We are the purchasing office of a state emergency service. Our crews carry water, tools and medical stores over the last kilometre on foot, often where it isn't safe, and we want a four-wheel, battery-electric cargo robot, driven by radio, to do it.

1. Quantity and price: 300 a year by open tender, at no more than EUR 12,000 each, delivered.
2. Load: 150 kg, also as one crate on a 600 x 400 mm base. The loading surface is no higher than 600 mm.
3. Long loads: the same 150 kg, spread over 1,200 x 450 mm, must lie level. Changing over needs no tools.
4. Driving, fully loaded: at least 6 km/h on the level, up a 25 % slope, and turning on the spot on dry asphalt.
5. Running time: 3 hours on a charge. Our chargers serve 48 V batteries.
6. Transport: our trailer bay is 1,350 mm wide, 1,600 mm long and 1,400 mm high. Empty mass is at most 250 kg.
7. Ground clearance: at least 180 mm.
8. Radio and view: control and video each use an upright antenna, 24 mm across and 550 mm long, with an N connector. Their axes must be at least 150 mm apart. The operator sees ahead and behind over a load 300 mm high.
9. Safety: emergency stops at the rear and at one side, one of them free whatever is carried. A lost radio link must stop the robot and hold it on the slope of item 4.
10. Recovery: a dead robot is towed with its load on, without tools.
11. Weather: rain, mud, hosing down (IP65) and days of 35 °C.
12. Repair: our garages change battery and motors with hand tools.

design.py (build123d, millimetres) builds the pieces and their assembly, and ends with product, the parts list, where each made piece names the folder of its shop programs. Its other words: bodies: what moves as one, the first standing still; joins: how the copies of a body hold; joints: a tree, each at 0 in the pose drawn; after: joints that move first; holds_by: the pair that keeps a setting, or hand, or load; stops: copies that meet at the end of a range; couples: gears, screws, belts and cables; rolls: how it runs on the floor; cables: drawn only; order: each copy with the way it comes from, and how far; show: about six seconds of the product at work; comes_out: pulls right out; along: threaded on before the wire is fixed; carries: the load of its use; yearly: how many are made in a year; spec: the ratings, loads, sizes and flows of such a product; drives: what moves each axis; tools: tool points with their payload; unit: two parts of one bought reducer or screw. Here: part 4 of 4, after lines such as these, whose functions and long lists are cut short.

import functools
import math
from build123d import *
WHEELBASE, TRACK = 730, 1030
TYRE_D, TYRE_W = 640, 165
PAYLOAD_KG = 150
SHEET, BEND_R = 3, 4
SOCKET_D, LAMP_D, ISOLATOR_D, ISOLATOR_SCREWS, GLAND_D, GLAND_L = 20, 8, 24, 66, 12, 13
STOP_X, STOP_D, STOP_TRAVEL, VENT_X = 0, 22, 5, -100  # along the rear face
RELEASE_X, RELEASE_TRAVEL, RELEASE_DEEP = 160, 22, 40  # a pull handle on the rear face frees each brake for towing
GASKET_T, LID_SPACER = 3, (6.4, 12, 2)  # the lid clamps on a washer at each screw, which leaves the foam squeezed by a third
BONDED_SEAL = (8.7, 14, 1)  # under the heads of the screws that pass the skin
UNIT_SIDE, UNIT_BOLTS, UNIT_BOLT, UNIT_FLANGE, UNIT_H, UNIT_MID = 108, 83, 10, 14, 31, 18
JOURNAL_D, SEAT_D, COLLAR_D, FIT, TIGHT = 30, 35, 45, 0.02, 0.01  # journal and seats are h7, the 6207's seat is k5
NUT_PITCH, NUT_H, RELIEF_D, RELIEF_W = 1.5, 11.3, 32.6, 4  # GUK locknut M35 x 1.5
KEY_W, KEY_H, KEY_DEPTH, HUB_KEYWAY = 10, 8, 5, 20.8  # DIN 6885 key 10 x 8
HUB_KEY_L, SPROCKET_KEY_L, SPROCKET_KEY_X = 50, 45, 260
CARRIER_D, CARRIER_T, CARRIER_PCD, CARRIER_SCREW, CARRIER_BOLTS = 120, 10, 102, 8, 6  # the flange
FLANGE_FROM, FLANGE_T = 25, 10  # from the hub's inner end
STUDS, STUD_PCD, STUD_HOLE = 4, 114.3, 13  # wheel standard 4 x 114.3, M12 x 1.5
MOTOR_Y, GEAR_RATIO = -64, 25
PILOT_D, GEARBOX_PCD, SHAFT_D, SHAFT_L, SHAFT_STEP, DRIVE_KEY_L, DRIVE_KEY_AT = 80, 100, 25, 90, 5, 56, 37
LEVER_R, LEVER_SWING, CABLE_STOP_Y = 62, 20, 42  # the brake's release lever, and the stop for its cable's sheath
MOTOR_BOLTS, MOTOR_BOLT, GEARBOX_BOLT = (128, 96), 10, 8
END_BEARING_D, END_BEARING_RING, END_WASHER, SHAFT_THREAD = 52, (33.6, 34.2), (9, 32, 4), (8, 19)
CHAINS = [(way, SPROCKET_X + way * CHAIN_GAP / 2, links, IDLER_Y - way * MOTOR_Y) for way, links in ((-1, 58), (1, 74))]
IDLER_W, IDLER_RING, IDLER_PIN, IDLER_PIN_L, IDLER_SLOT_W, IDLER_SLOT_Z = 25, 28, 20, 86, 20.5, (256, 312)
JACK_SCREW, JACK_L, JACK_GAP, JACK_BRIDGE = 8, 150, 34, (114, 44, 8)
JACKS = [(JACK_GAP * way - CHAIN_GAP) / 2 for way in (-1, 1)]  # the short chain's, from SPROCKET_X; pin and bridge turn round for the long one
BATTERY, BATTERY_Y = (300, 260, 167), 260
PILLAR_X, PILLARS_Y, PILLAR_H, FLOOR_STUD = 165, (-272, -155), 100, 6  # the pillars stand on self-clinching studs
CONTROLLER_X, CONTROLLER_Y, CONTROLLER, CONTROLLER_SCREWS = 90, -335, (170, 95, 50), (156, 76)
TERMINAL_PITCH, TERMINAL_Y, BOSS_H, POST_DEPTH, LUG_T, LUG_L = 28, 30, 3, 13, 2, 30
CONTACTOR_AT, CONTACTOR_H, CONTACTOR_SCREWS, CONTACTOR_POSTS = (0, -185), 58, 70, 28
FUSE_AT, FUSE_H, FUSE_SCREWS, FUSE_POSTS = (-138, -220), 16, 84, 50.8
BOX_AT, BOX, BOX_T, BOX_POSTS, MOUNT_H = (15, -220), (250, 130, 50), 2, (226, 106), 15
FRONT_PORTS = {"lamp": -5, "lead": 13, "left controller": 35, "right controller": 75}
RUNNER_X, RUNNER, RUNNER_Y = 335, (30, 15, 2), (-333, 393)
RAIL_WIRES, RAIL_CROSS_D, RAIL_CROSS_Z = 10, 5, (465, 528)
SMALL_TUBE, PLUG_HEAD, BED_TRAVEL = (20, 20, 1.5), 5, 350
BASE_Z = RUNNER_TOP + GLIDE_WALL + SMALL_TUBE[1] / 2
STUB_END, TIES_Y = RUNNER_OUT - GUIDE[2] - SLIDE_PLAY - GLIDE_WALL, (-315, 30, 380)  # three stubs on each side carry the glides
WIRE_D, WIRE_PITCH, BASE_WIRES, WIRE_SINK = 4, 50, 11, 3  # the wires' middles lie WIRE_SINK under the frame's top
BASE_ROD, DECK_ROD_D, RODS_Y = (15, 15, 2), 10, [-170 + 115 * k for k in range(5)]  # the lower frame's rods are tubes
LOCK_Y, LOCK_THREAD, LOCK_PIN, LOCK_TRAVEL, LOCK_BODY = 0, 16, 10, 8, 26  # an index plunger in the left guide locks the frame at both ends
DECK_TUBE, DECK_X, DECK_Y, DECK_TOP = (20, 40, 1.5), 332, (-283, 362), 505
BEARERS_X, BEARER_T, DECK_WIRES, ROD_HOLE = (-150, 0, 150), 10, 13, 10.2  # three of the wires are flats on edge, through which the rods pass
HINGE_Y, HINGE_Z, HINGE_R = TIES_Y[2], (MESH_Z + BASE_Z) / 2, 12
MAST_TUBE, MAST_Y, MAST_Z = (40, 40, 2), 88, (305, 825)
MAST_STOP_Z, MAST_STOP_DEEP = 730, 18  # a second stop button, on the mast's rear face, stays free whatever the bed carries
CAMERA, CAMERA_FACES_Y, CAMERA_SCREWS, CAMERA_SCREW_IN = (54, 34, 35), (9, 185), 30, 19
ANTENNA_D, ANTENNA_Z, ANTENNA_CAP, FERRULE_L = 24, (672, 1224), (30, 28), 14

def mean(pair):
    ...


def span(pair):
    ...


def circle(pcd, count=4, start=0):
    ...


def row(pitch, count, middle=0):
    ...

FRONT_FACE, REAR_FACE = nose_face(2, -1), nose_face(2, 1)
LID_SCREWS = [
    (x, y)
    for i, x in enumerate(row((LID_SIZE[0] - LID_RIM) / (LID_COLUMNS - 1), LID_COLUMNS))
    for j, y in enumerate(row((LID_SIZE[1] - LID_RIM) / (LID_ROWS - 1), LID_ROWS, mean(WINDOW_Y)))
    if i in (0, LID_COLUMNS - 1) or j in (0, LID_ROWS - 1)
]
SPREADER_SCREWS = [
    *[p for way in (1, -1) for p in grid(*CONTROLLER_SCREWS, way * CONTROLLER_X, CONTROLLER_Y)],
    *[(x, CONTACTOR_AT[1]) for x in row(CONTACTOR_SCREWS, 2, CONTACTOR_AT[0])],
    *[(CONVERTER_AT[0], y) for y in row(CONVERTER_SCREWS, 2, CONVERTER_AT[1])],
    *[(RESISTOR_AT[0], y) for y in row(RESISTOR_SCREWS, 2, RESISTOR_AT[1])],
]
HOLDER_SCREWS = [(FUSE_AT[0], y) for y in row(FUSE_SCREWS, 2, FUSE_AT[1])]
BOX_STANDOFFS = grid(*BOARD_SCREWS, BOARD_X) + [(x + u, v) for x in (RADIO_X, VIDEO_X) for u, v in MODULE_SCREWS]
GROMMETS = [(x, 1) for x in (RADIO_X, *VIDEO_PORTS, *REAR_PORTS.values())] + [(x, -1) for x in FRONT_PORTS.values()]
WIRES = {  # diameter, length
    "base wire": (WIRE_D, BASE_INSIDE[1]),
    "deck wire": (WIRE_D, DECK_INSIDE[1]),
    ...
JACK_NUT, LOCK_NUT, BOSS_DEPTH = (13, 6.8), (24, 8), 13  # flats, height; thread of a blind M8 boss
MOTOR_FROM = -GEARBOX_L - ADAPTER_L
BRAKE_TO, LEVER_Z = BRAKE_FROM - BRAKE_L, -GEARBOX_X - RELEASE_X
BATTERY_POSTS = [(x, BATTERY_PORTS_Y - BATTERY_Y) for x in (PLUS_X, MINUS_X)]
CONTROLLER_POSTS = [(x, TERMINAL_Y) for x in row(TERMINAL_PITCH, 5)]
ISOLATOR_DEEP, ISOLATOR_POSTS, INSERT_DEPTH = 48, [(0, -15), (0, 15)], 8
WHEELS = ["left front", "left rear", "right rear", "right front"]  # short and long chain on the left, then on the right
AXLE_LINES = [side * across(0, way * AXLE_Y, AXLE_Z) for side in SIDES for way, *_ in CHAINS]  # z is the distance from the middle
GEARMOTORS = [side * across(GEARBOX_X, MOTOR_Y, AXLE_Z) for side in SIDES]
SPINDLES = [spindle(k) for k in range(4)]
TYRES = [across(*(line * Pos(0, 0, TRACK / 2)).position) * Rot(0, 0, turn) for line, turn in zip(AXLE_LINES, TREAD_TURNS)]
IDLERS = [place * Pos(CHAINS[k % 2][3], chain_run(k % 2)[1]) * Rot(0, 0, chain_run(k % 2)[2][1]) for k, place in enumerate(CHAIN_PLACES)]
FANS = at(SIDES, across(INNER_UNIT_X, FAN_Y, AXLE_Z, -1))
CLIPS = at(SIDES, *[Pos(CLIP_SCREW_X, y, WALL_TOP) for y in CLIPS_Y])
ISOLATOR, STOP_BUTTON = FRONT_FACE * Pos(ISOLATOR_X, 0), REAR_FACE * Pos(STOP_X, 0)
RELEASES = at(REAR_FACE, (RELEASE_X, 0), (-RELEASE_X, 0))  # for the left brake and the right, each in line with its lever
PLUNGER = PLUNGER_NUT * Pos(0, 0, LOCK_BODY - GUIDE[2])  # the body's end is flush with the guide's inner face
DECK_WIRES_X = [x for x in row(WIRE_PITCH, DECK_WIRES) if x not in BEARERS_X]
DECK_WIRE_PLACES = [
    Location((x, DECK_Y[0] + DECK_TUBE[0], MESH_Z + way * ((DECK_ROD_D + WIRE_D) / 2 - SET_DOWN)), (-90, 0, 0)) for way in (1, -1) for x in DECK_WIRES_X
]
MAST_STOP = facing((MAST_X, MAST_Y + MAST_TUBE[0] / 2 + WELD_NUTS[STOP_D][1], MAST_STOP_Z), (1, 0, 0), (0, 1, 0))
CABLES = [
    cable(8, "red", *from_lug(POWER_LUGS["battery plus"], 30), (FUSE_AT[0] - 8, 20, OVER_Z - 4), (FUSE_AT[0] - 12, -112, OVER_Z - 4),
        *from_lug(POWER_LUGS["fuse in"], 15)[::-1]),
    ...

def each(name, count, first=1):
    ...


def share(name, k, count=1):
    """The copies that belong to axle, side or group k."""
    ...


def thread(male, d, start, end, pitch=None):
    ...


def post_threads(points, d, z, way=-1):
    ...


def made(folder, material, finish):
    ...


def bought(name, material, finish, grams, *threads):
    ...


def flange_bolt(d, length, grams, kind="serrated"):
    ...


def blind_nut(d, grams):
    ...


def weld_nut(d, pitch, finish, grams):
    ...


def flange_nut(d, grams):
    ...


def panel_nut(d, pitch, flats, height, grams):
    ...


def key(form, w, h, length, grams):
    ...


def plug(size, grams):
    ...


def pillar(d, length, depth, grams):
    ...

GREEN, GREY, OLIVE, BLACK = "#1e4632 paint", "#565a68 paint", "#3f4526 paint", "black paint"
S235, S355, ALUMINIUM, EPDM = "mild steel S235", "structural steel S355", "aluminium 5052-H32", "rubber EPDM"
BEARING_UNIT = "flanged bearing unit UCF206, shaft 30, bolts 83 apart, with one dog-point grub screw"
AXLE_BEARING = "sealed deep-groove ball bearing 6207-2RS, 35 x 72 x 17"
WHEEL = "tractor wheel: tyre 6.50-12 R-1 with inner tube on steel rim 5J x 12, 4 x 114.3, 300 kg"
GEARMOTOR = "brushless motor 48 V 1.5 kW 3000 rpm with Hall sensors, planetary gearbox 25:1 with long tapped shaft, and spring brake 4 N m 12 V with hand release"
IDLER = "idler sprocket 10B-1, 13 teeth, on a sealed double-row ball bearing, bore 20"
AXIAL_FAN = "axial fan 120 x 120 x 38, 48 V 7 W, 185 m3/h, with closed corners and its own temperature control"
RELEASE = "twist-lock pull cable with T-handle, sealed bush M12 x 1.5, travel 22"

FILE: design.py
PLUNGER_UNIT = "index plunger M16x1.5, pin 10, travel 8, no rest position"
SHORT_STOP = "short-body emergency stop button M22 x 1.5, IP65, latching mushroom head with return spring, 1 NC"
SWITCH = "battery isolator switch 48 V 200 A for rear mounting, with removable key, detent and flange gasket, IP67"
STOP = "emergency stop button for a 22 mm hole, IP65, latching mushroom head with return spring, 1 NC"
HOSE_CLAMP = "worm-drive hose clamp 25-40, DIN 3017"
ANTENNA = "collinear antenna 24 x 550, 50 ohm, N socket"

PIECES = {
    "Tub": made("tub", S235, GREEN),
    "Left side plate": made("left_side_plate", S355, GREEN),
    "Right side plate": made("right_side_plate", S355, GREEN),
    "Doubler": made("doubler", S235, GREEN),
    "Inner wall": made("inner_wall", S235, GREEN),
    "Idler cheek": made("idler_cheek", S355, GREEN),
    "Idler bridge": made("idler_bridge", S355, GREEN),
    "Floor channel": made("floor_channel", S235, GREEN),
    "Battery tray": made("battery_tray", S235, GREEN),
    "Top plate": made("top_plate", S235, GREEN),
    "Edge bar": made("edge_bar", S235, "#15281e paint"),
    "Tow eye": made("tow_eye", S235, GREEN),
    "Lid": made("lid", ALUMINIUM, "#15281e paint"),
    "Lid gasket": made("lid_gasket", "foam", "black rubber"),  # closed-cell EPDM
    "Axle": made("axle", "alloy steel 42CrMo4", BLACK),
    "Axle spacer": made("axle_spacer", S355, "zinc steel"),
    "Carrier gasket": made("carrier_gasket", "card", "card"),  # oil-proof gasket board
    "Seal carrier": made("seal_carrier", S355, "zinc steel"),
    "Hub": made("hub", "steel C45", BLACK),
    "Hub washer": made("hub_washer", S235, BLACK),
    "Motor plate": made("motor_plate", S235, "zinc steel"),
    "Bearing bridge": made("bearing_bridge", "aluminium 6061-T6", "aluminium"),
    "Bridge sleeve": made("bridge_sleeve", S355, "zinc steel"),
    "Drive spacer": made("drive_spacer", S355, "zinc steel"),
    "Idler pin": {**made("idler_pin", S355, "zinc steel"), "threads": [thread(False, JACK_SCREW, (-IDLER_PIN / 2, 0, z), (IDLER_PIN / 2, 0, z)) for z in JACKS]},
    "Battery bar": made("battery_bar", S235, "zinc steel"),
    "Battery pad": made("battery_pad", "foam", "black rubber"),
    "Shield pad": made("shield_pad", "foam", "black rubber"),
    "Heat spreader": made("heat_spreader", ALUMINIUM, "aluminium"),
    "Shelf": made("shelf", ALUMINIUM, "aluminium"),
    "Electronics box": made("electronics_box", ALUMINIUM, "aluminium"),
    "Box lid": made("box_lid", ALUMINIUM, "aluminium"),
    "Controller board": made("controller_board", "FR4", "green"),
    "Mast": made("mast", S235, GREEN),
    "Mast foot": made("mast_foot", S235, GREEN),
    "Foot gasket": made("foot_gasket", EPDM, "black rubber"),
    "Camera head": made("camera_head", S235, GREEN),
    "Antenna arm": made("antenna_arm", S235, GREEN),
    "Antenna cradle": made("antenna_cradle", S235, GREEN),
    **{name: made(name.lower().replace(" ", "_"), S235, GREY) for name in (
        "Runner", "Runner cap", "Left guide", "Right guide", "Lock plate", "Lock bar", "Deck rest", "Deck side bar", "Deck end bar", "Deck hinge bar", "Deck keeper",
        "Hinge lug")},
    **{name: made(name.lower().replace(" ", "_"), S355, GREY) for name in (
        "Rail post", "Rail bar", "Hinge post", "Stub", "Base side bar", "Base end bar", "Base rod", "Deck bearer")},
    **{name.capitalize(): made(name.replace(" ", "_"), S355, GREY) for name in WIRES},

    # Screws that have no serrated head or nut go in with medium thread-locker; the terminal bolts and wheel nuts go in dry, to their torque.
    "Clinch nut M6": {"bought": "CLINCH M6"},
    "Clinch nut M5": {"bought": "CLINCH M5"},
    "Clinch nut M4": {"bought": "CLINCH M4"},
    "Floor stud": {"bought": "STUD M6x20"},
    "Standoff": {"bought": "STANDOFF M3x10"},
    "Lid screw": {"bought": "ISO7380 M6x14"},
    "Clip screw": {"bought": "ISO7380 M5x10"},
    "Button screw M4": {"bought": "ISO7380 M4x8"},
    "Button screw M3": {"bought": "ISO7380 M3x6"},
    "Isolator screw": {"bought": "ISO7380 M5x10"},
    "Cap screw M5": {"bought": "ISO4762 M5x12"},
    "Carrier screw": {"bought": "ISO4762 M8x25"},
    "Bridge screw": {"bought": "ISO4762 M10x90"},
    "Fan screw": {"bought": "ISO4762 M4x45"},
    "Shaft bolt": {"bought": "ISO4017 M8x20"},
    "Jack screw": {"bought": f"ISO4017 M8x{JACK_L}"},
    "Jack nut": {"bought": "ISO4032 M8"},
    "Gearbox bolt": {"bought": "ISO4017 M8x25"},
    "Rack bolt": {"bought": "ISO7380 M8x16"},
    "Plunger nut": {"bought": "ISO4035 M16x1.5"},
    "Lamp nut": {"bought": "ISO4035 M8x1"},
    "Drive bearing outer ring": {"bought": "BEARING 6205"},
    "Drive bearing inner ring": {"bought": "BEARING 6205"},
    "Blind nut M6": blind_nut(6, 4),
    "Lid spacer": bought("spacer washer {} x {} x {}, stainless".format(*LID_SPACER), "stainless steel 304", "stainless steel", 1.3),
    "Shaft washer": bought("shaft end washer {} x {} x {}, zinc plated".format(*END_WASHER), "steel", "zinc steel", 23),
    "Bonded seal M8": bought("bonded seal M8, {} x {} x {}, nitrile".format(*BONDED_SEAL), "steel", "zinc steel", 0.6),  # lip and ring are one piece
    "Inner bearing bolt": flange_bolt(UNIT_BOLT, 30, 34),
    "Hub bolt": flange_bolt(12, 35, 54),
    "Motor bolt": flange_bolt(MOTOR_BOLT, 25, 31),
    "Mast bolt": flange_bolt(8, 20, 17),
    "Shelf bolt": flange_bolt(6, 12, 7),
    "Bar bolt": flange_bolt(6, 12, 7),
    "Hinge nut": flange_nut(8, 7),
    "Terminal bolt M8": flange_bolt(8, 12, 14, "plain"),
    "Terminal bolt M6": flange_bolt(6, 12, 7, "plain"),
    "Socket nut": panel_nut(SOCKET_D, 1.5, 24, 3, 5),
    "Gland nut": panel_nut(GLAND_D, 1.5, 15, 2.8, 2),
    "Weld nut M8": bought("blind weld nut M8, 14 across flats, 15 high", S235, GREEN, 15, thread(False, 8, 0, BOSS_DEPTH)),
    "Weld nut M10": weld_nut(10, 1.5, GREEN, 10),
    "Weld nut M12": weld_nut(12, 1.5, GREEN, 15),
    "Weld nut M16": weld_nut(LOCK_THREAD, 1.5, GREY, 29),
    "Weld nut M22": weld_nut(STOP_D, 1.5, GREEN, 25),
    "Drain plug": bought("screw plug M12x1.5 with sealing ring in its collar, hexagon socket 6", "steel", "zinc steel", 13, thread(True, 12, -2, -12, 1.5)),
    "Hinge screw": bought("shoulder screw 10 x 20, M8, ISO 7379, 12.9", "alloy steel 12.9", "blackened steel", 26, thread(True, 8, -2.8, -13)),
    "Shelf pillar": pillar(6, PILLAR_H, 14, 37),
    "Box pillar": pillar(4, BOX[2] - BOX_T, 10, 5),
    "Sprocket key": key("A", KEY_W, KEY_H, SPROCKET_KEY_L, 27),
    "Hub key": key("A", KEY_W, KEY_H, HUB_KEY_L, 30),
    "Drive key": key("A", 8, 7, DRIVE_KEY_L, 24),
    "Mast plug": plug(MAST_TUBE, 10),
    "Runner plug": plug(RUNNER, 3),
    "Deck plug": plug(DECK_TUBE, 5),
    "Glide": bought("glide cap over square tube 20 x 20, wall 3", "PA6", "white plastic", 6),
    "Plunger body": bought(PLUNGER_UNIT, "steel", "zinc steel", 38, thread(True, LOCK_THREAD, -1, -LOCK_BODY, 1.5)),
    "Plunger": bought(PLUNGER_UNIT, "steel", "black plastic", 38),
    "Small plug": plug(SMALL_TUBE, 3),
    "Clamp band": {**bought(HOSE_CLAMP, "steel", "zinc steel", 6), "flexible": True},
    "Clamp worm": bought(HOSE_CLAMP, "steel", "zinc steel", 11),
    "Clamp key": bought("push-on butterfly key for a hose clamp's screw", "PA6", "#d8d040 plastic", 1.5),

    "Bearing housing": bought(BEARING_UNIT, "cast iron", "green paint", 960),
    "Bearing inner ring": bought(BEARING_UNIT, "bearing steel 100Cr6", "bright steel", 140),
    "Axle bearing outer ring": bought(AXLE_BEARING, "bearing steel 100Cr6", "bright steel", 200),
    "Axle bearing inner ring": bought(AXLE_BEARING, "bearing steel 100Cr6", "bright steel", 90),
    "Circlip": bought("bore circlip DIN 472 72 x 2.5, groove 75 x 2.65", "spring steel", "blackened steel", 20),
    "Axle locknut": bought("self-locking shaft nut GUK M35 x 1.5", "steel", "zinc steel", 75, thread(False, SEAT_D, 0, NUT_H, NUT_PITCH)),
    "Shaft seal": bought("rotary shaft seal 45 x 62 x 8, type AS, nbr", "rubber NBR", "black rubber", 27),
    "Mud shield": bought("pressed steel labyrinth shield 45 x 65 x 5.5", "steel", "zinc steel", 25),
    "Wheel stud": bought("knurled wheel stud M12 x 1.5 x 35, class 10.9", "steel", "zinc steel", 41, thread(True, 12, -FLANGE_T, -35, 1.5)),
    "Wheel nut": bought("wheel nut M12 x 1.5, 60-degree cone", "steel", "zinc steel", 25, thread(False, 12, -3, 14, 1.5)),
    "Rim": bought(WHEEL, "steel", OLIVE, 4600),
    "Tyre": bought(WHEEL, "rubber", "black rubber", 8200),
    "Inner tube": bought(WHEEL, "butyl rubber", "black rubber", 800),
    "Gearbox case": bought(GEARMOTOR, "steel", "black paint", 2800, *[thread(False, GEARBOX_BOLT, (x, y, 0), (x, y, -20)) for x, y in circle(GEARBOX_PCD, start=45)]),
    "Gearbox output": bought(GEARMOTOR, "steel", "bright steel", 2120, thread(False, SHAFT_THREAD[0], SHAFT_L, SHAFT_L - SHAFT_THREAD[1])),
    "Motor stator": bought(GEARMOTOR, "aluminium", "aluminium", 3700),
    "Motor rotor": bought(GEARMOTOR, "steel", "bright steel", 1400),
    "Motor brake": bought(GEARMOTOR, "steel", "black paint", 1300),
    "Brake lever": bought(GEARMOTOR, "steel", "zinc steel", 70),
    "Release bush": bought(RELEASE, "brass", "nickel", 35, thread(True, GLAND_D, 0, -RELEASE_DEEP, 1.5)),
    "Release handle": bought(RELEASE, "stainless steel 304", "black plastic", 25),
    "Fan frame": bought(AXIAL_FAN, "PBT-GF30", "black plastic", 180),
    "Fan rotor": bought(AXIAL_FAN, "PBT-GF30", "dark grey plastic", 124),
    "Axle sprocket": bought("sprocket 10B-1, 26 teeth, hardened, hub 56 long, bore 35, keyway 10", "steel C45", "steel", 1420),
    "Drive sprocket": bought("double sprocket for two 10B-1 chains, 13 teeth, hardened, hub 63 long, bore 25, keyway 8", "steel C45", "steel", 790),
    "Short chain": bought(f"roller chain 10B-1, simplex, {CHAINS[0][2]} pitches with joining link", "steel", "steel", 875),
    "Long chain": bought(f"roller chain 10B-1, simplex, {CHAINS[1][2]} pitches with joining link", "steel", "steel", 1115),
    "Idler sprocket": bought(IDLER, "steel C45", "steel", 260),
    "Idler inner ring": bought(IDLER, "bearing steel 100Cr6", "bright steel", 55),

    "Battery": bought("LiFePO4 battery pack 48 V 60 Ah with protection board, thermistor and CAN, M8 terminals and two handles", "steel", "blue paint", 26000,
        *post_threads(BATTERY_POSTS, 8, BATTERY[2] + BOSS_H)),
    "Motor controller": bought("brushless motor controller 48 V 80 A, 120 A phase peak, with CAN", "aluminium", "aluminium", 1100,
        *post_threads(CONTROLLER_POSTS, 6, CONTROLLER[2] + BOSS_H)),
    "Contactor": bought("sealed DC contactor 48 V 200 A, coil 12 V 6 W", "PA6", "black plastic", 380,
        *post_threads([(x, 0) for x in row(CONTACTOR_POSTS, 2)], 8, CONTACTOR_H + BOSS_H)),
    "Converter": bought("DC-DC converter 48 V to 12 V 10 A, with input fuse", "aluminium", "aluminium", 290),
    "Precharge resistor": bought("aluminium-housed resistor 100 ohm 50 W", "aluminium", "gold", 40),
    "Fuse holder": bought("holder for bolt-down fuse, M8 terminals", "PA6", "black plastic", 80, *post_threads([(0, y) for y in row(FUSE_POSTS, 2)], 8, FUSE_H)),
    "Main fuse": bought("bolt-down fuse 150 A 58 V", "copper", "orange plastic", 12),
    "Tap fuse": bought("stud-mounted holder M8 with blade fuse 5 A 58 V", "copper", "black plastic", 9),
    "Cable lug M8": bought("tubular cable lug 16 mm2, M8", "copper", "tin", 9),
    "Cable lug M6": bought("tubular cable lug 10 to 16 mm2, M6", "copper", "tin", 8),
    "Terminal cap": bought("push-on insulating cap for an M8 terminal bolt", "rubber", "black rubber", 3),
    "Cable clip": bought("lined steel cable clamp for one 5 mm cable and an M5 screw", "steel", "zinc steel", 4.8),
    "Charging cable clip": bought("lined steel cable clamp for one 8 mm cable and an M5 screw", "steel", "zinc steel", 5.8),
    "Cable seal": bought("split rubber grommet for a 24 mm hole in a 3 mm panel, sealing five cables", EPDM, "black rubber", 4),
    "Duct bush": bought("push-in cable bush for a 24 mm hole, bore 21", "PA6", "black plastic", 1),
    "Rubber mount": bought("anti-vibration mount 15 x 15 with two M4 studs", "steel", "black rubber", 8, thread(True, 4, 0, -8), thread(True, 4, MOUNT_H, MOUNT_H + 10)),
    "Grommet": bought("rubber grommet for an 8 mm hole in a 2 mm panel", "rubber", "black rubber", 0.3),
    "Radio receiver": bought("radio control receiver 5 V 1 W, cased", "aluminium", "blackened steel", 45),
    "Video unit": bought("video link unit 12 V 8 W with two camera inputs and an antenna socket, cased", "aluminium", "blackened steel", 70),
    "Thermal pad": bought("soft thermal gap pad 40 x 50 x 10, conductivity 3 W/mK, self-adhesive on one side", "silicone", "grey rubber", 55),
    "Isolator": bought(SWITCH, "PA6", "black plastic", 170, *post_threads(ISOLATOR_POSTS, 8, -ISOLATOR_DEEP - BOSS_H, 1),
        *[thread(False, 5, (x, 0, -SHEET), (x, 0, -SHEET - INSERT_DEPTH)) for x in row(ISOLATOR_SCREWS, 2)]),
    "Isolator key": bought(SWITCH, "PA6", "#d8403c plastic", 25),
    "Charging socket": bought("panel charging socket 58 V 15 A, M20, with panel gasket and sealing cap", "PA6", "#e4e2c4 plastic", 25, thread(True, SOCKET_D, 0, -16, 1.5)),
    "Pilot lamp": bought("LED pilot lamp 12 V, 8 mm, white, with panel seal, IP67", "brass", "nickel", 5, thread(True, LAMP_D, 0, -18, 1)),
    "Cable gland": bought("nickel-plated brass gland M12 x 1.5 with long thread, IP68", "brass", "nickel", 15, thread(True, GLAND_D, 0, -GLAND_L, 1.5)),
    "Lead plug": bought("moulded DC plug 5.5 x 2.1, 12 V 2 A", "PVC", "black plastic", 2),
    "Vent": bought("membrane vent M12 x 1.5, IP67", "PA6", "black plastic", 3, thread(True, GLAND_D, 0, -8, 1.5)),
    "Stop button body": bought(STOP, "PA6", "black plastic", 11, thread(True, STOP_D, -0.5, -13, 1.5)),
    "Stop button head": bought(STOP, "PA6", "red plastic", 17),
    "Stop button nut": bought(STOP, "PA6", "grey plastic", 4, thread(False, STOP_D, 0, 6, 1.5)),
    "Stop contacts": bought(STOP, "PA6", "grey plastic", 17),
    "Mast stop body": bought(SHORT_STOP, "PA6", "black plastic", 15, thread(True, STOP_D, -0.5, -MAST_STOP_DEEP, 1.5)),
    "Mast stop head": bought(SHORT_STOP, "PA6", "red plastic", 17),
    "Camera": bought("low-light camera 12 V 2 W with infrared lamp, IP67", "aluminium", "#2c2d31 paint", 110,
                     *[thread(False, 4, (x, -CAMERA[1] / 2, -CAMERA_SCREW_IN), (x, 8 - CAMERA[1] / 2, -CAMERA_SCREW_IN)) for x in row(CAMERA_SCREWS, 2)]),
    "Antenna rod": bought(ANTENNA, "glass fibre", "white plastic", 190),
    "Antenna cap": bought(ANTENNA, "PVC", "#43282a plastic", 16),
    "Antenna ferrule": bought(ANTENNA, "aluminium", "aluminium", 6),
    "Antenna socket": bought(ANTENNA, "brass", "#43282a plastic", 20),
}

SIDE_NAMES = ["left", "right"]
CHAIN_NAMES = ["Short chain-1", "Long chain-1", "Short chain-2", "Long chain-2"]
ON_AXLE = ["Bearing inner ring", "Axle bearing inner ring", "Axle", "Axle spacer", "Axle sprocket", "Sprocket key", "Axle locknut", "Mud shield", "Hub key", "Hub",
           "Hub washer", "Hub bolt", "Rim", "Inner tube", "Tyre"]
ON_OUTPUT = ["Gearbox output", "Drive key", "Drive sprocket", "Drive spacer", "Drive bearing inner ring", "Shaft washer", "Shaft bolt"]
BASE_SIDES, BASE_ENDS, BASE_RODS, BASE_MESH = each("Base side bar", 2), each("Base end bar", 2), each("Base rod", len(RODS_Y)), each("Base wire", BASE_WIRES)
BED = [*BASE_SIDES, *BASE_ENDS, *BASE_RODS, *BASE_MESH, *each("Stub", 6), *each("Glide", 6), "Lock plate-1", "Lock bar-1", *each("Deck rest", 2), *each("Small plug", 2),
       *each("Hinge post", 4), *each("Hinge screw", 2), *each("Hinge nut", 2)]
DECK_ENDS, DECK_RODS, DECK_BEARERS = ["Deck end bar-1", "Deck hinge bar-1"], each("Deck rod", len(RODS_Y)), each("Deck bearer", len(BEARERS_X))
DECK_MESH = each("Deck wire", len(DECK_WIRE_PLACES))
DECK = [*each("Deck side bar", 2), *DECK_ENDS, *DECK_BEARERS, *DECK_RODS, *DECK_MESH, *each("Deck plug", 2), *each("Deck keeper", 2), *each("Hinge lug", 2)]
LID_COUNT = len(LID_SCREWS)


def joined(how, firsts, seconds):
    """Every copy of the one list (or the one copy) to every copy of the other."""
    as_list = lambda names: [names] if isinstance(names, str) else names
    return [[a, b, how] for a in as_list(firsts) for b in as_list(seconds)]


def ledge_nuts(k):
    return share("Clinch nut M6", k, 2) + share("Clinch nut M5", k + 1, 2)


def low_clip_nut(k):
    return share("Clinch nut M5", len(HOLDER_SCREWS) + len(CLIPS) + k)


def fan_nuts(k):
    return share("Clinch nut M4", k + 1, 4)


def wall_nuts(k):
    """For both inner bearings and the motor plate of side k."""
    return share("Weld nut M10", k, 8) + share("Weld nut M10", k + 4, 4)


def side_joins(k):
    n, posts, stubs = k + 1, share("Rail post", k, 2), share("Stub", k, len(TIES_Y))
    plate, angle = ("Left side plate-1", "Right side plate-1")[k], ("Left guide-1", "Right guide-1")[k]
    return [
        *joined("weld", plate, ["Tub-1", "Top plate-1", *share("Doubler", k, 2)]),
        *joined("weld", f"Inner wall-{n}", ["Tub-1", "Floor channel-1", *wall_nuts(k), *share("Idler bridge", k, 2)]),
        *joined("weld", share("Idler cheek", k, 2), [plate, "Tub-1"]),
        *[[cheek, bridge, "weld"] for cheek, bridge in zip(share("Idler cheek", k, 2), share("Idler bridge", k, 2))],
        *joined("press", f"Inner wall-{n}", ledge_nuts(k) + low_clip_nut(k) + fan_nuts(k)),
        *joined("weld", [f"Runner-{n}", angle], [*posts, f"Runner cap-{n}"]), [f"Runner-{n}", angle, "weld"], [f"Runner-{n}", f"Runner plug-{n}", "press"],
        *joined("weld", posts, [f"Rail bar-{n}", *share("Rail cross wire", k, 2)]),
        *joined("weld", share("Rail wire", k, RAIL_WIRES), [f"Rail bar-{n}", *share("Rail cross wire", k, 2)]),
        *joined("weld", f"Base side bar-{n}", [*BASE_ENDS, *BASE_RODS, *stubs, f"Deck rest-{n}"]),
        *joined("weld", stubs[-1], share("Hinge post", k, 2)),
        *[[stub, glide, "press"] for stub, glide in zip(stubs, share("Glide", k, len(TIES_Y)))], [f"Deck rest-{n}", f"Small plug-{n}", "press"],
        *joined("weld", f"Deck side bar-{n}", [*DECK_ENDS, *DECK_RODS, f"Hinge lug-{n}", f"Deck keeper-{n}"]),
        ["Deck hinge bar-1", f"Hinge lug-{n}", "weld"], [f"Deck side bar-{n}", f"Deck plug-{n}", "press"],
        *joined("clamp", share("Clamp band", k, 2), [f"Antenna rod-{n}", f"Antenna cradle-{n}"]), [f"Clamp worm-{n}", f"Clamp key-{n}", "press"],
        [f"Battery pad-{n}", f"Battery bar-{n}", "glue"],
        [f"Terminal cap-{n}", f"Terminal bolt M8-{n}", "press"], [f"Terminal cap-{n + 2}", f"Terminal bolt M8-{n + 4}", "press"],
    ]


def axle_joins(k):
    n = k + 1
    return [*joined("press", f"Hub-{n}", share("Wheel stud", k, STUDS)), *joined("press", f"Seal carrier-{n}", [f"Shaft seal-{n}", f"Axle bearing outer ring-{n}"]),
            [f"Seal carrier-{n}", f"Circlip-{n}", "snap"], *joined("press", f"Axle-{n}", [f"Mud shield-{n}", f"Axle bearing inner ring-{n}"])]

JOINS = [  # all welds are MIG, but for the crossings of the mesh; the hull's outer seams and its weld nuts are welded all round
    *joined("weld", "Tub-1", ["Top plate-1", "Floor channel-1", "Battery tray-1", *each("Tow eye", 2), *each("Weld nut M12", 2)]),
    *joined("weld", "Top plate-1", each("Weld nut M8", 6) + each("Edge bar", 2)),
    *joined("weld", "Right side plate-1", each("Weld nut M8", 4, 7)),
    *joined("press", "Top plate-1", each("Blind nut M6", LID_COUNT)),
    *joined("press", "Tub-1", each("Floor stud", 4)),
    *joined("press", "Shelf-1", each("Clinch nut M5", 2) + each("Clinch nut M4", 4)),
    *joined("press", "Electronics box-1", each("Standoff", len(BOX_STANDOFFS))), ["Electronics box-1", "Thermal pad-1", "glue"],
    *side_joins(0), *side_joins(1),
    *[join for k in range(4) for join in axle_joins(k)],
    ["Lid-1", "Lid gasket-1", "glue"], *joined("press", "Lid gasket-1", each("Lid spacer", LID_COUNT)), ["Battery tray-1", "Shield pad-1", "glue"],
    *joined("weld", "Mast-1", ["Mast foot-1", "Camera head-1", "Antenna arm-1", "Weld nut M22-1", *each("Weld nut M12", 2, 3)]),
    *joined("weld", "Antenna arm-1", each("Antenna cradle", 2)),
    *joined("press", "Antenna arm-1", each("Small plug", 2, 3)),
    *joined("press", "Mast-1", ["Mast plug-1", "Duct bush-1"]), ["Right side plate-1", "Cable seal-1", "press"],
    ["Left guide-1", "Weld nut M16-1", "weld"], ["Lock plate-1", "Stub-2", "weld"], *joined("weld", "Lock bar-1", ["Stub-2", "Stub-3"]),
    *joined("weld", BASE_MESH, BASE_ENDS + BASE_RODS), *joined("weld", DECK_MESH + DECK_BEARERS, DECK_ENDS + DECK_RODS),
]

X, Y, Z = Vector(1, 0, 0), Vector(0, 1, 0), Vector(0, 0, 1)
FRONT_OUT, REAR_OUT = Plane(FRONT_FACE).z_dir, Plane(REAR_FACE).z_dir


def put(names, *moves):
    """One step of the assembly; the moves lead from the copies' places outward."""
    step = {"put": [names] if isinstance(names, str) else names}
    if len(moves) == 1:
        return {**step, "from": list(moves[0].normalized()), "travel": moves[0].length}
    return {**step, "path": [list(move) for move in moves]} if moves else step


def through_hatch(names, *moves):
    """A step inside the hull: after these moves the copies go up through the hatch."""
    return put(names, *moves, Z * 220)


def group(name, *steps):
    return {"group": name, "steps": list(steps)}


def hull_steps():
    steps = [
        put("Tub-1"), put(each("Floor stud", 4), Z * -25),
        put(["Battery tray-1", "Floor channel-1"], Z * 200), put(each("Tow eye", 2), Y * 60),
    ]
    for k, out in enumerate((X, -X)):
        steps += [
            group(f"wall {k}", put(f"Inner wall-{k + 1}"), put(ledge_nuts(k), Z * -10), put(low_clip_nut(k), Z * 10), put(fan_nuts(k) + wall_nuts(k), out * 10)),
            put(f"@wall {k}", out * 150),
            group(f"side {k}", put(("Left side plate-1", "Right side plate-1")[k]),
                  put(share("Doubler", k, 2) + share("Idler cheek", k, 2) + each("Weld nut M8", 4 * k, 7), out * -20)),
            put(f"@side {k}", out * 40), put(share("Idler bridge", k, 2), Z * 20),
        ]
    return steps + [
        put(each("Weld nut M12", 2), Z * 200), group("top", put("Top plate-1"), put(each("Blind nut M6", LID_COUNT) + each("Weld nut M8", 6), Z * -20)),
        put("@top", Z * 30), put(each("Edge bar", 2), Z * 10),
        put(each("Drain plug", 2), Z * -20),
        put(["Charging socket-1", "Pilot lamp-1", "Cable gland-1"], FRONT_OUT * 25),
        through_hatch("Socket nut-1", FRONT_OUT * -25, Y * 250), through_hatch(["Lamp nut-1", "Gland nut-1"], FRONT_OUT * -25, Vector(50, 250)),
        put(["Stop button body-1", "Stop button head-1", "Vent-1"], REAR_OUT * 20),
        through_hatch(["Stop button nut-1", "Gland nut-2"], REAR_OUT * -20, Y * -100), through_hatch("Stop contacts-1", REAR_OUT * -15, Y * -100),
        put(each("Release bush", 2) + each("Release handle", 2), REAR_OUT * 45), through_hatch(each("Gland nut", 2, 3), REAR_OUT * -42, Y * -100),
    ]


def axle_steps(k):
    """The axle is built up in its carrier on the bench, and slides in from outside through its sprocket."""
    out, inward = Plane(AXLE_LINES[k]).z_dir, Y * -math.copysign(120, AXLE_LINES[k].position.Y)
    key_way, n = Plane(SPINDLES[k]).x_dir, k + 1
    return [
        group(f"cartridge {k}", put(f"Seal carrier-{n}"), put(f"Shaft seal-{n}", out * -40), put([f"Axle bearing outer ring-{n}", f"Axle bearing inner ring-{n}"], out * -30),
              put(f"Circlip-{n}", out * -10), put(f"Axle-{n}", out * 215), put(f"Axle spacer-{n}", out * -185), put(f"Sprocket key-{n}", key_way * 12),
              put(f"Carrier gasket-{n}", out * -190)),
        through_hatch(f"Axle sprocket-{n}", inward * 2), put(f"@cartridge {k}", out * 190), put(share("Bonded seal M8", k, CARRIER_BOLTS), out * 10),
        put(share("Carrier screw", k, CARRIER_BOLTS), out * 30), through_hatch(f"Axle locknut-{n}", out * -80, inward),
        through_hatch([f"Bearing housing-{n}", f"Bearing inner ring-{n}"], out * -45, inward), through_hatch(share("Inner bearing bolt", k, 4), out * -65, inward),
        put(f"Mud shield-{n}", out * 150), group(f"hub {k}", put(f"Hub-{n}"), put(share("Wheel stud", k, STUDS), out * -40)),
        put(f"Hub key-{n}", key_way * 12), put(f"@hub {k}", out * 65), put(f"Hub washer-{n}", out * 10), put(f"Hub bolt-{n}", out * 35),
    ]


def idler_steps(k):
    """The pin goes in from the middle bay; each jack screw takes its nut under the bridge on its way down."""
    out, inward, n = Plane(AXLE_LINES[k]).z_dir, Y * -math.copysign(70, AXLE_LINES[k].position.Y), k + 1
    return [through_hatch([f"Idler sprocket-{n}", f"Idler inner ring-{n}"], inward), through_hatch(f"Idler pin-{n}", out * -130),
            through_hatch(share("Jack nut", k, 2), Z * -2, inward), put(share("Jack screw", k, 2), Z * (JACK_L + 10))]


def drive_steps(k):
    """Gearmotor, sprocket and bridge are built up on the bench, lowered into the notch and pushed out against the wall."""
    out, n = (X, -X)[k], k + 1
    return [
        group(f"gearmotor {k}", put([f"{part}-{n}" for part in ("Gearbox case", "Gearbox output", "Motor stator", "Motor rotor", "Motor brake", "Brake lever")]),
              put(f"Motor plate-{n}", out * 95), put(share("Gearbox bolt", k, 4), out * 30), put(f"Drive key-{n}", Z * -10), put(f"Drive sprocket-{n}", out * 90),
              put(f"Drive spacer-{n}", out * 25), put([f"Drive bearing outer ring-{n}", f"Drive bearing inner ring-{n}"], out * 20),
              put(share("Bridge sleeve", k, 4), out * 70), put(f"Bearing bridge-{n}", out * 20), put(f"Shaft washer-{n}", out * 10), put(f"Shaft bolt-{n}", out * 25),
              put(share("Bridge screw", k, 4), out * 95)),
        through_hatch(f"@gearmotor {k}", out * -12),
        through_hatch(share("Motor bolt", k, 4)[:2], out * -30, Y * (20 * k - 10)), through_hatch(share("Motor bolt", k, 4)[2:], out * -30, Y * (10 - 20 * k)),
        *[{"put": [name], "in_place": "threaded"} for name in CHAIN_NAMES[2 * k : 2 * k + 2]],
    ]


def fan_steps(k):
    out, n = (X, -X)[k], k + 1
    return [through_hatch([f"Fan frame-{n}", f"Fan rotor-{n}"], out * -2, out.cross(Z) * 20, out * -38), through_hatch(share("Fan screw", k, 4), out * -48)]


POWER_STEPS = [
    group("isolator", put("Isolator-1"), put(each("Cable lug M8", 2, 5), FRONT_OUT * -20), put(each("Terminal bolt M8", 2, 5), FRONT_OUT * -21),
        put(each("Terminal cap", 2, 3), FRONT_OUT * -15)),
    through_hatch("@isolator", FRONT_OUT * -14, X * 60, Y * 170), put(each("Isolator screw", 2), FRONT_OUT * 15), put("Isolator key-1", FRONT_OUT * 25),
    group("power plate", put("Heat spreader-1"), put([*each("Motor controller", 2), "Contactor-1", "Converter-1", "Precharge resistor-1"], Z * 20),
        put(each("Cap screw M5", len(SPREADER_SCREWS)), Z * 60)),
    through_hatch("@power plate", Z * 17, Y * 95),
    through_hatch(each("Cable lug M8", 2, 7) + each("Cable lug M6", 10), Z * 25, Y * 60), through_hatch(each("Cable lug M6", 2, 11), Z * 25, Y * 60),
    through_hatch(each("Tap fuse", 2)), through_hatch(each("Terminal bolt M8", 2, 7) + each("Terminal bolt M6", 10), Z * 25, Y * 60),
]
SHELF_STEPS = [
    through_hatch(each("Shelf pillar", 4)),
    group("shelf", put("Shelf-1"), put(each("Clinch nut M5", 2) + each("Clinch nut M4", 4), Z * -8), put([*each("Rubber mount", 4), "Fuse holder-1"], Z * 15),
        put(each("Cap screw M5", 2, len(SPREADER_SCREWS) + 1), Z * 20)),
    put("@shelf", Z * 100), put(each("Shelf bolt", 4), Z * 20),
    group("box", put("Electronics box-1"), put(each("Standoff", len(BOX_STANDOFFS)), Z * -15),
          put(each("Grommet", len(GROMMETS) - len(FRONT_PORTS)), Y * 10), put(each("Grommet", len(FRONT_PORTS), len(GROMMETS) - len(FRONT_PORTS) + 1), Y * -10),
          put("Thermal pad-1", Z * 50), put(["Controller board-1", "Radio receiver-1", "Video unit-1"], Z * 50), put(each("Button screw M3", len(BOX_STANDOFFS)), Z * 45)),
    put("@box", Z * 80), put(each("Box pillar", 4), Z * 50), put("Box lid-1", Z * 20), put(each("Button screw M4", 4), Z * 15),
]
MAST_STEPS = [
    group("mast", put("Mast-1"), put("Mast foot-1", X * 15), put("Camera head-1", Z * 15), put("Antenna arm-1", X * -15), put(each("Antenna cradle", 2), X * -15),
          put([*each("Weld nut M12", 2, 3), "Weld nut M22-1"], Y * 15), put(["Mast stop body-1", "Mast stop head-1"], Y * 20), put("Duct bush-1", X * 15),
          put("Mast plug-1", Z * -18), put("Small plug-3", Y * -18), put("Small plug-4", Y * 18), put(each("Cable gland", 2, 2), Y * 15),
          put("Camera-1", Y * -40), put("Camera-2", Y * 110), put(each("Button screw M4", 4, 5), Z * -12),
          *[put([f"Antenna rod-{k + 1}", *share("Antenna cap", k, 2), f"Antenna ferrule-{k + 1}", f"Antenna socket-{k + 1}"], X * -30) for k in (0, 1)],
          {"put": each("Clamp band", 4), "in_place": "opened"}, put(each("Clamp worm", 4), X * 15), put(each("Clamp key", 2), Y * -10)),
    put("Cable seal-1", X * 10), put("Foot gasket-1", X * -10), put("@mast", X * -40), put(each("Mast bolt", 4), X * -25),
]
CLOSING_STEPS = [
    put(each("Cable clip", 2) + each("Charging cable clip", 2), Z * 25), put(each("Clip screw", len(CLIPS)), Z * 25),
    *[through_hatch(name, Z * -25, out * -60) for k, out in enumerate((X, -X)) for name in (f"Cable clip-{k + 3}", f"Clip screw-{len(CLIPS) + k + 1}")],
    through_hatch("Shield pad-1", Y * 10), put("Battery-1", Z * 220),
    *[step for k in (1, 2) for step in (group(f"bar {k}", put(f"Battery bar-{k}"), put(f"Battery pad-{k}", Z * -10)), put(f"@bar {k}", Z * 40))],
    put(each("Bar bolt", 4), Z * 30), put("Main fuse-1", Z * 20), put(each("Cable lug M8", 4), Z * 18), put(each("Terminal bolt M8", 4), Z * 15),
    put(each("Terminal cap", 2), Z * 15), put("Lead plug-1", Z * -20),
    group("lid", put("Lid-1"), put("Lid gasket-1", Z * -10), put(each("Lid spacer", LID_COUNT), Z * -10)),
    put("@lid", Z * 10), put(each("Lid screw", LID_COUNT), Z * 20),
]


def rack_side_steps(k):
    out, n = (X, -X)[k], k + 1
    lock = [put("Weld nut M16-1", X * 15), put("Plunger nut-1", X * 15), put(["Plunger body-1", "Plunger-1"], X * 40)]
    return [
        group(f"rack {k}", put(f"Runner-{n}"), put(("Left guide-1", "Right guide-1")[k], Z * 15), put(f"Runner cap-{n}", Y * 15), put(share("Rail post", k, 2), out * 15),
              put(f"Rail bar-{n}", Z * 20), put(share("Rail cross wire", k, 2), out * 20), put(share("Rail wire", k, RAIL_WIRES), out * 20),
              put(f"Runner plug-{n}", Y * -18), *lock[: 3 - 3 * k]),
        put(f"@rack {k}", Z * 60), put(share("Rack bolt", k, 3), Z * 30, out * -8, Z * 40),
    ]


BED_STEPS = [
    group("deck", put("Deck hinge bar-1"), put(DECK_BEARERS, Y * -30), put("Deck end bar-1", Y * -30), put(DECK_RODS, X * 2 * DECK_X),
          put(DECK_MESH[: len(DECK_WIRES_X)], Z * 30), put(DECK_MESH[len(DECK_WIRES_X) :], Z * -30), put("Deck side bar-1", X * 30), put("Deck side bar-2", X * -30),
          put(each("Hinge lug", 2) + each("Deck keeper", 2), Z * -30), put(each("Deck plug", 2), Y * 40, Z * 60)),
    group("bed", put("Base end bar-1"), put(BASE_SIDES, Y * -30), put("Base end bar-2", Y * -30), put(BASE_RODS, Z * 30), put(BASE_MESH, Z * 30),
          put(each("Stub", 3), X * 15), put(each("Stub", 3, 4), X * -15), put(["Lock plate-1", "Lock bar-1", *each("Deck rest", 2), *each("Hinge post", 4)], Z * 30),
          put(each("Glide", 3), X * 20), put(each("Glide", 3, 4), X * -20), put(each("Small plug", 2), Z * 18), put("@deck", Z * 60),
          put("Hinge screw-1", X * 35), put("Hinge screw-2", X * -35), put("Hinge nut-1", X * -15), put("Hinge nut-2", X * 15)),
    {**put("@bed", Y * -(span(RUNNER_Y) + 10)), "aside": {"Plunger-1": list(X * LOCK_TRAVEL)}},
]
WHEEL_STEPS = [
    step for k, line in enumerate(AXLE_LINES)
    for step in (put([f"Rim-{k + 1}", f"Inner tube-{k + 1}", f"Tyre-{k + 1}"], Plane(line).z_dir * 130), put(share("Wheel nut", k, STUDS), Plane(line).z_dir * 30))
]


def hinge(name, place):
    return {"name": name, "type": "hinge", "on": "hull", "moves": name, "at": list(place.position), "axis": [1, 0, 0]}


def slide(name, place, way, travel, *holds_by):
    return {**hinge(name, place), "type": "slide", "axis": list(way), "range": [0, travel], "holds_by": list(holds_by)}


product = {
    "name": "Four-wheel cargo ground robot",
    "yearly": 300,
    "pieces": PIECES,
    "bodies": {
        "hull": ["Tub-1"],
        **{f"{name} wheel": [f"{piece}-{k + 1}" for piece in ON_AXLE] + share("Wheel stud", k, STUDS) + share("Wheel nut", k, STUDS) for k, name in enumerate(WHEELS)},
        **{f"{name} gearbox": [f"{piece}-{k + 1}" for piece in ON_OUTPUT] for k, name in enumerate(SIDE_NAMES)},
        **{f"{name} {body}": share(piece, k) for k, name in enumerate(SIDE_NAMES)
           for body, piece in (("brake lever", "Brake lever"), ("release", "Release handle"), ("fan", "Fan rotor"))},
        **{f"{name} rotor": share("Motor rotor", k) for k, name in enumerate(SIDE_NAMES)},
        **{f"{name} idler": share("Idler sprocket", k) for k, name in enumerate(WHEELS)},
        "bed": BED,
        "bed lock": ["Plunger-1"],
        "deck": DECK,
        "main switch": ["Isolator key-1"],
        "stop button": ["Stop button head-1"],
        "mast stop": ["Mast stop head-1"],
    },
    "joins": JOINS,
    "joints": [
        *[hinge(f"{name} wheel", place) for name, place in zip(WHEELS, TYRES)],
        *[hinge(f"{name} gearbox", place) for name, place in zip(SIDE_NAMES, GEARMOTORS)],
        *[hinge(f"{name} rotor", place * Pos(0, 0, MOTOR_FROM)) for name, place in zip(SIDE_NAMES, GEARMOTORS)],
        *[hinge(f"{name} idler", place) for name, place in zip(WHEELS, IDLERS)],
        *[hinge(f"{name} fan", place) for name, place in zip(SIDE_NAMES, FANS)],
        *[slide(f"{name} release", RELEASES[k], REAR_OUT, RELEASE_TRAVEL, f"Release bush-{k + 1}", f"Release handle-{k + 1}") for k, name in enumerate(SIDE_NAMES)],
        *[{**hinge(f"{name} brake lever", place * Pos(0, 0, LEVER_Z)), "axis": [-1, 0, 0], "range": [0, LEVER_SWING]} for name, place in zip(SIDE_NAMES, GEARMOTORS)],
        slide("bed lock", PLUNGER, X, LOCK_TRAVEL, "Plunger body-1", "Plunger-1"),
        {**slide("bed", Pos(0, TIES_Y[1], BASE_Z), -Y, BED_TRAVEL, "Plunger-1", "Lock plate-1"), "after": {"bed lock": LOCK_TRAVEL}, "comes_out": True},
        {**hinge("deck", Pos(0, HINGE_Y, HINGE_Z)), "on": "bed", "axis": [-1, 0, 0], "range": [0, 180], "after": {"bed": BED_TRAVEL}, "holds_by": "hand"},
        {**hinge("main switch", ISOLATOR), "axis": list(FRONT_OUT), "range": [0, 90], "holds_by": ["Isolator-1", "Isolator key-1"]},
        slide("stop button", STOP_BUTTON, -REAR_OUT, STOP_TRAVEL, "Stop button body-1", "Stop button head-1"),
        slide("mast stop", MAST_STOP, -Y, STOP_TRAVEL, "Mast stop body-1", "Mast stop head-1"),
    ],
    "stops": [
        {"joint": "bed", "at": 0, "between": ["Glide-3", "Runner cap-1"]},
        {"joint": "deck", "at": 0, "between": ["Deck end bar-1", "Small plug-1"]},
        {"joint": "deck", "at": 180, "between": ["Deck side bar-1", "Runner cap-1"]},
    ],
    "couples": [
        *[{"follows": f"{name} rotor", "drive": f"{name} gearbox", "ratio": GEAR_RATIO, "between": [f"Motor rotor-{k + 1}", f"Gearbox output-{k + 1}"],
            "unit": True} for k, name in enumerate(SIDE_NAMES)],
        *[{"follows": f"{name} wheel", "drive": f"{SIDE_NAMES[k // 2]} gearbox", "between": [f"Axle sprocket-{k + 1}", f"Drive sprocket-{k // 2 + 1}"],
            "belt": CHAIN_NAMES[k]} for k, name in enumerate(WHEELS)],
        *[{"follows": f"{name} idler", "drive": f"{SIDE_NAMES[k // 2]} gearbox", "between": [f"Idler sprocket-{k + 1}", f"Drive sprocket-{k // 2 + 1}"],
            "belt": CHAIN_NAMES[k], "crossed": True} for k, name in enumerate(WHEELS)],
        *[{"follows": f"{name} brake lever", "drive": f"{name} release", "ratio": LEVER_SWING / RELEASE_TRAVEL, "cable": True} for name in SIDE_NAMES],
    ],
    # 4.8 N m steady and 9.6 at the controller's current limit, times 25, less 10 % in the gearbox; 120 rpm.
    "drives": [{"joint": f"{name} gearbox", "by": [f"Motor stator-{k + 1}", f"Motor rotor-{k + 1}"], "rated": 108, "peak": 215, "speed": 720, "brake": True}
        for k, name in enumerate(SIDE_NAMES)],
    "rolls": {"along": [0, -1, 0], "wheels": [[f"{name} wheel", f"Tyre-{k + 1}"] for k, name in enumerate(WHEELS)], "driven_by": "left front wheel"},
    # The payload lies on the folded deck, or is spread over both halves of the open bed; a crate smaller than the frame stands on the bearers alone.
    "tools": [{"on": "Deck bearer-2", "at": [0, mean(DECK_Y), DECK_TOP], "payload_kg": PAYLOAD_KG}],
    "carries": [{"on": DECK_BEARERS, "newtons": round(PAYLOAD_KG * 9.81)}],
    "cables": CABLES,
    "order": [
        *hull_steps(), *[step for k in range(4) for step in axle_steps(k) + idler_steps(k)], *POWER_STEPS, *fan_steps(0), *fan_steps(1), *drive_steps(0), *drive_steps(1),
        *SHELF_STEPS, *MAST_STEPS, *CLOSING_STEPS, *rack_side_steps(0), *rack_side_steps(1), *BED_STEPS, *WHEEL_STEPS,
    ],
    "show": [
        {"move": {"main switch": 90}, "seconds": 0.4},
        {"move": {"left gearbox": 360, "right gearbox": 360}, "seconds": 1.5},
        {"move": {"bed lock": LOCK_TRAVEL}, "seconds": 0.2},
        {"move": {"bed": BED_TRAVEL}, "seconds": 1},
        {"move": {"bed lock": 0}, "seconds": 0.2},
        {"move": {"deck": 180}, "seconds": 1.4},
        {"move": {"left gearbox": 0, "right gearbox": 0}, "seconds": 1.5},
    ],
    "spec": {"size": [TRACK + TYRE_W, WHEELBASE + TYRE_D, ANTENNA_Z[1]], "grams": 246000, "volts": 48, "run_hours": 3,
             "loads": [{"joint": f"{name} gearbox", "newton_metres": 215} for name in SIDE_NAMES]},
}
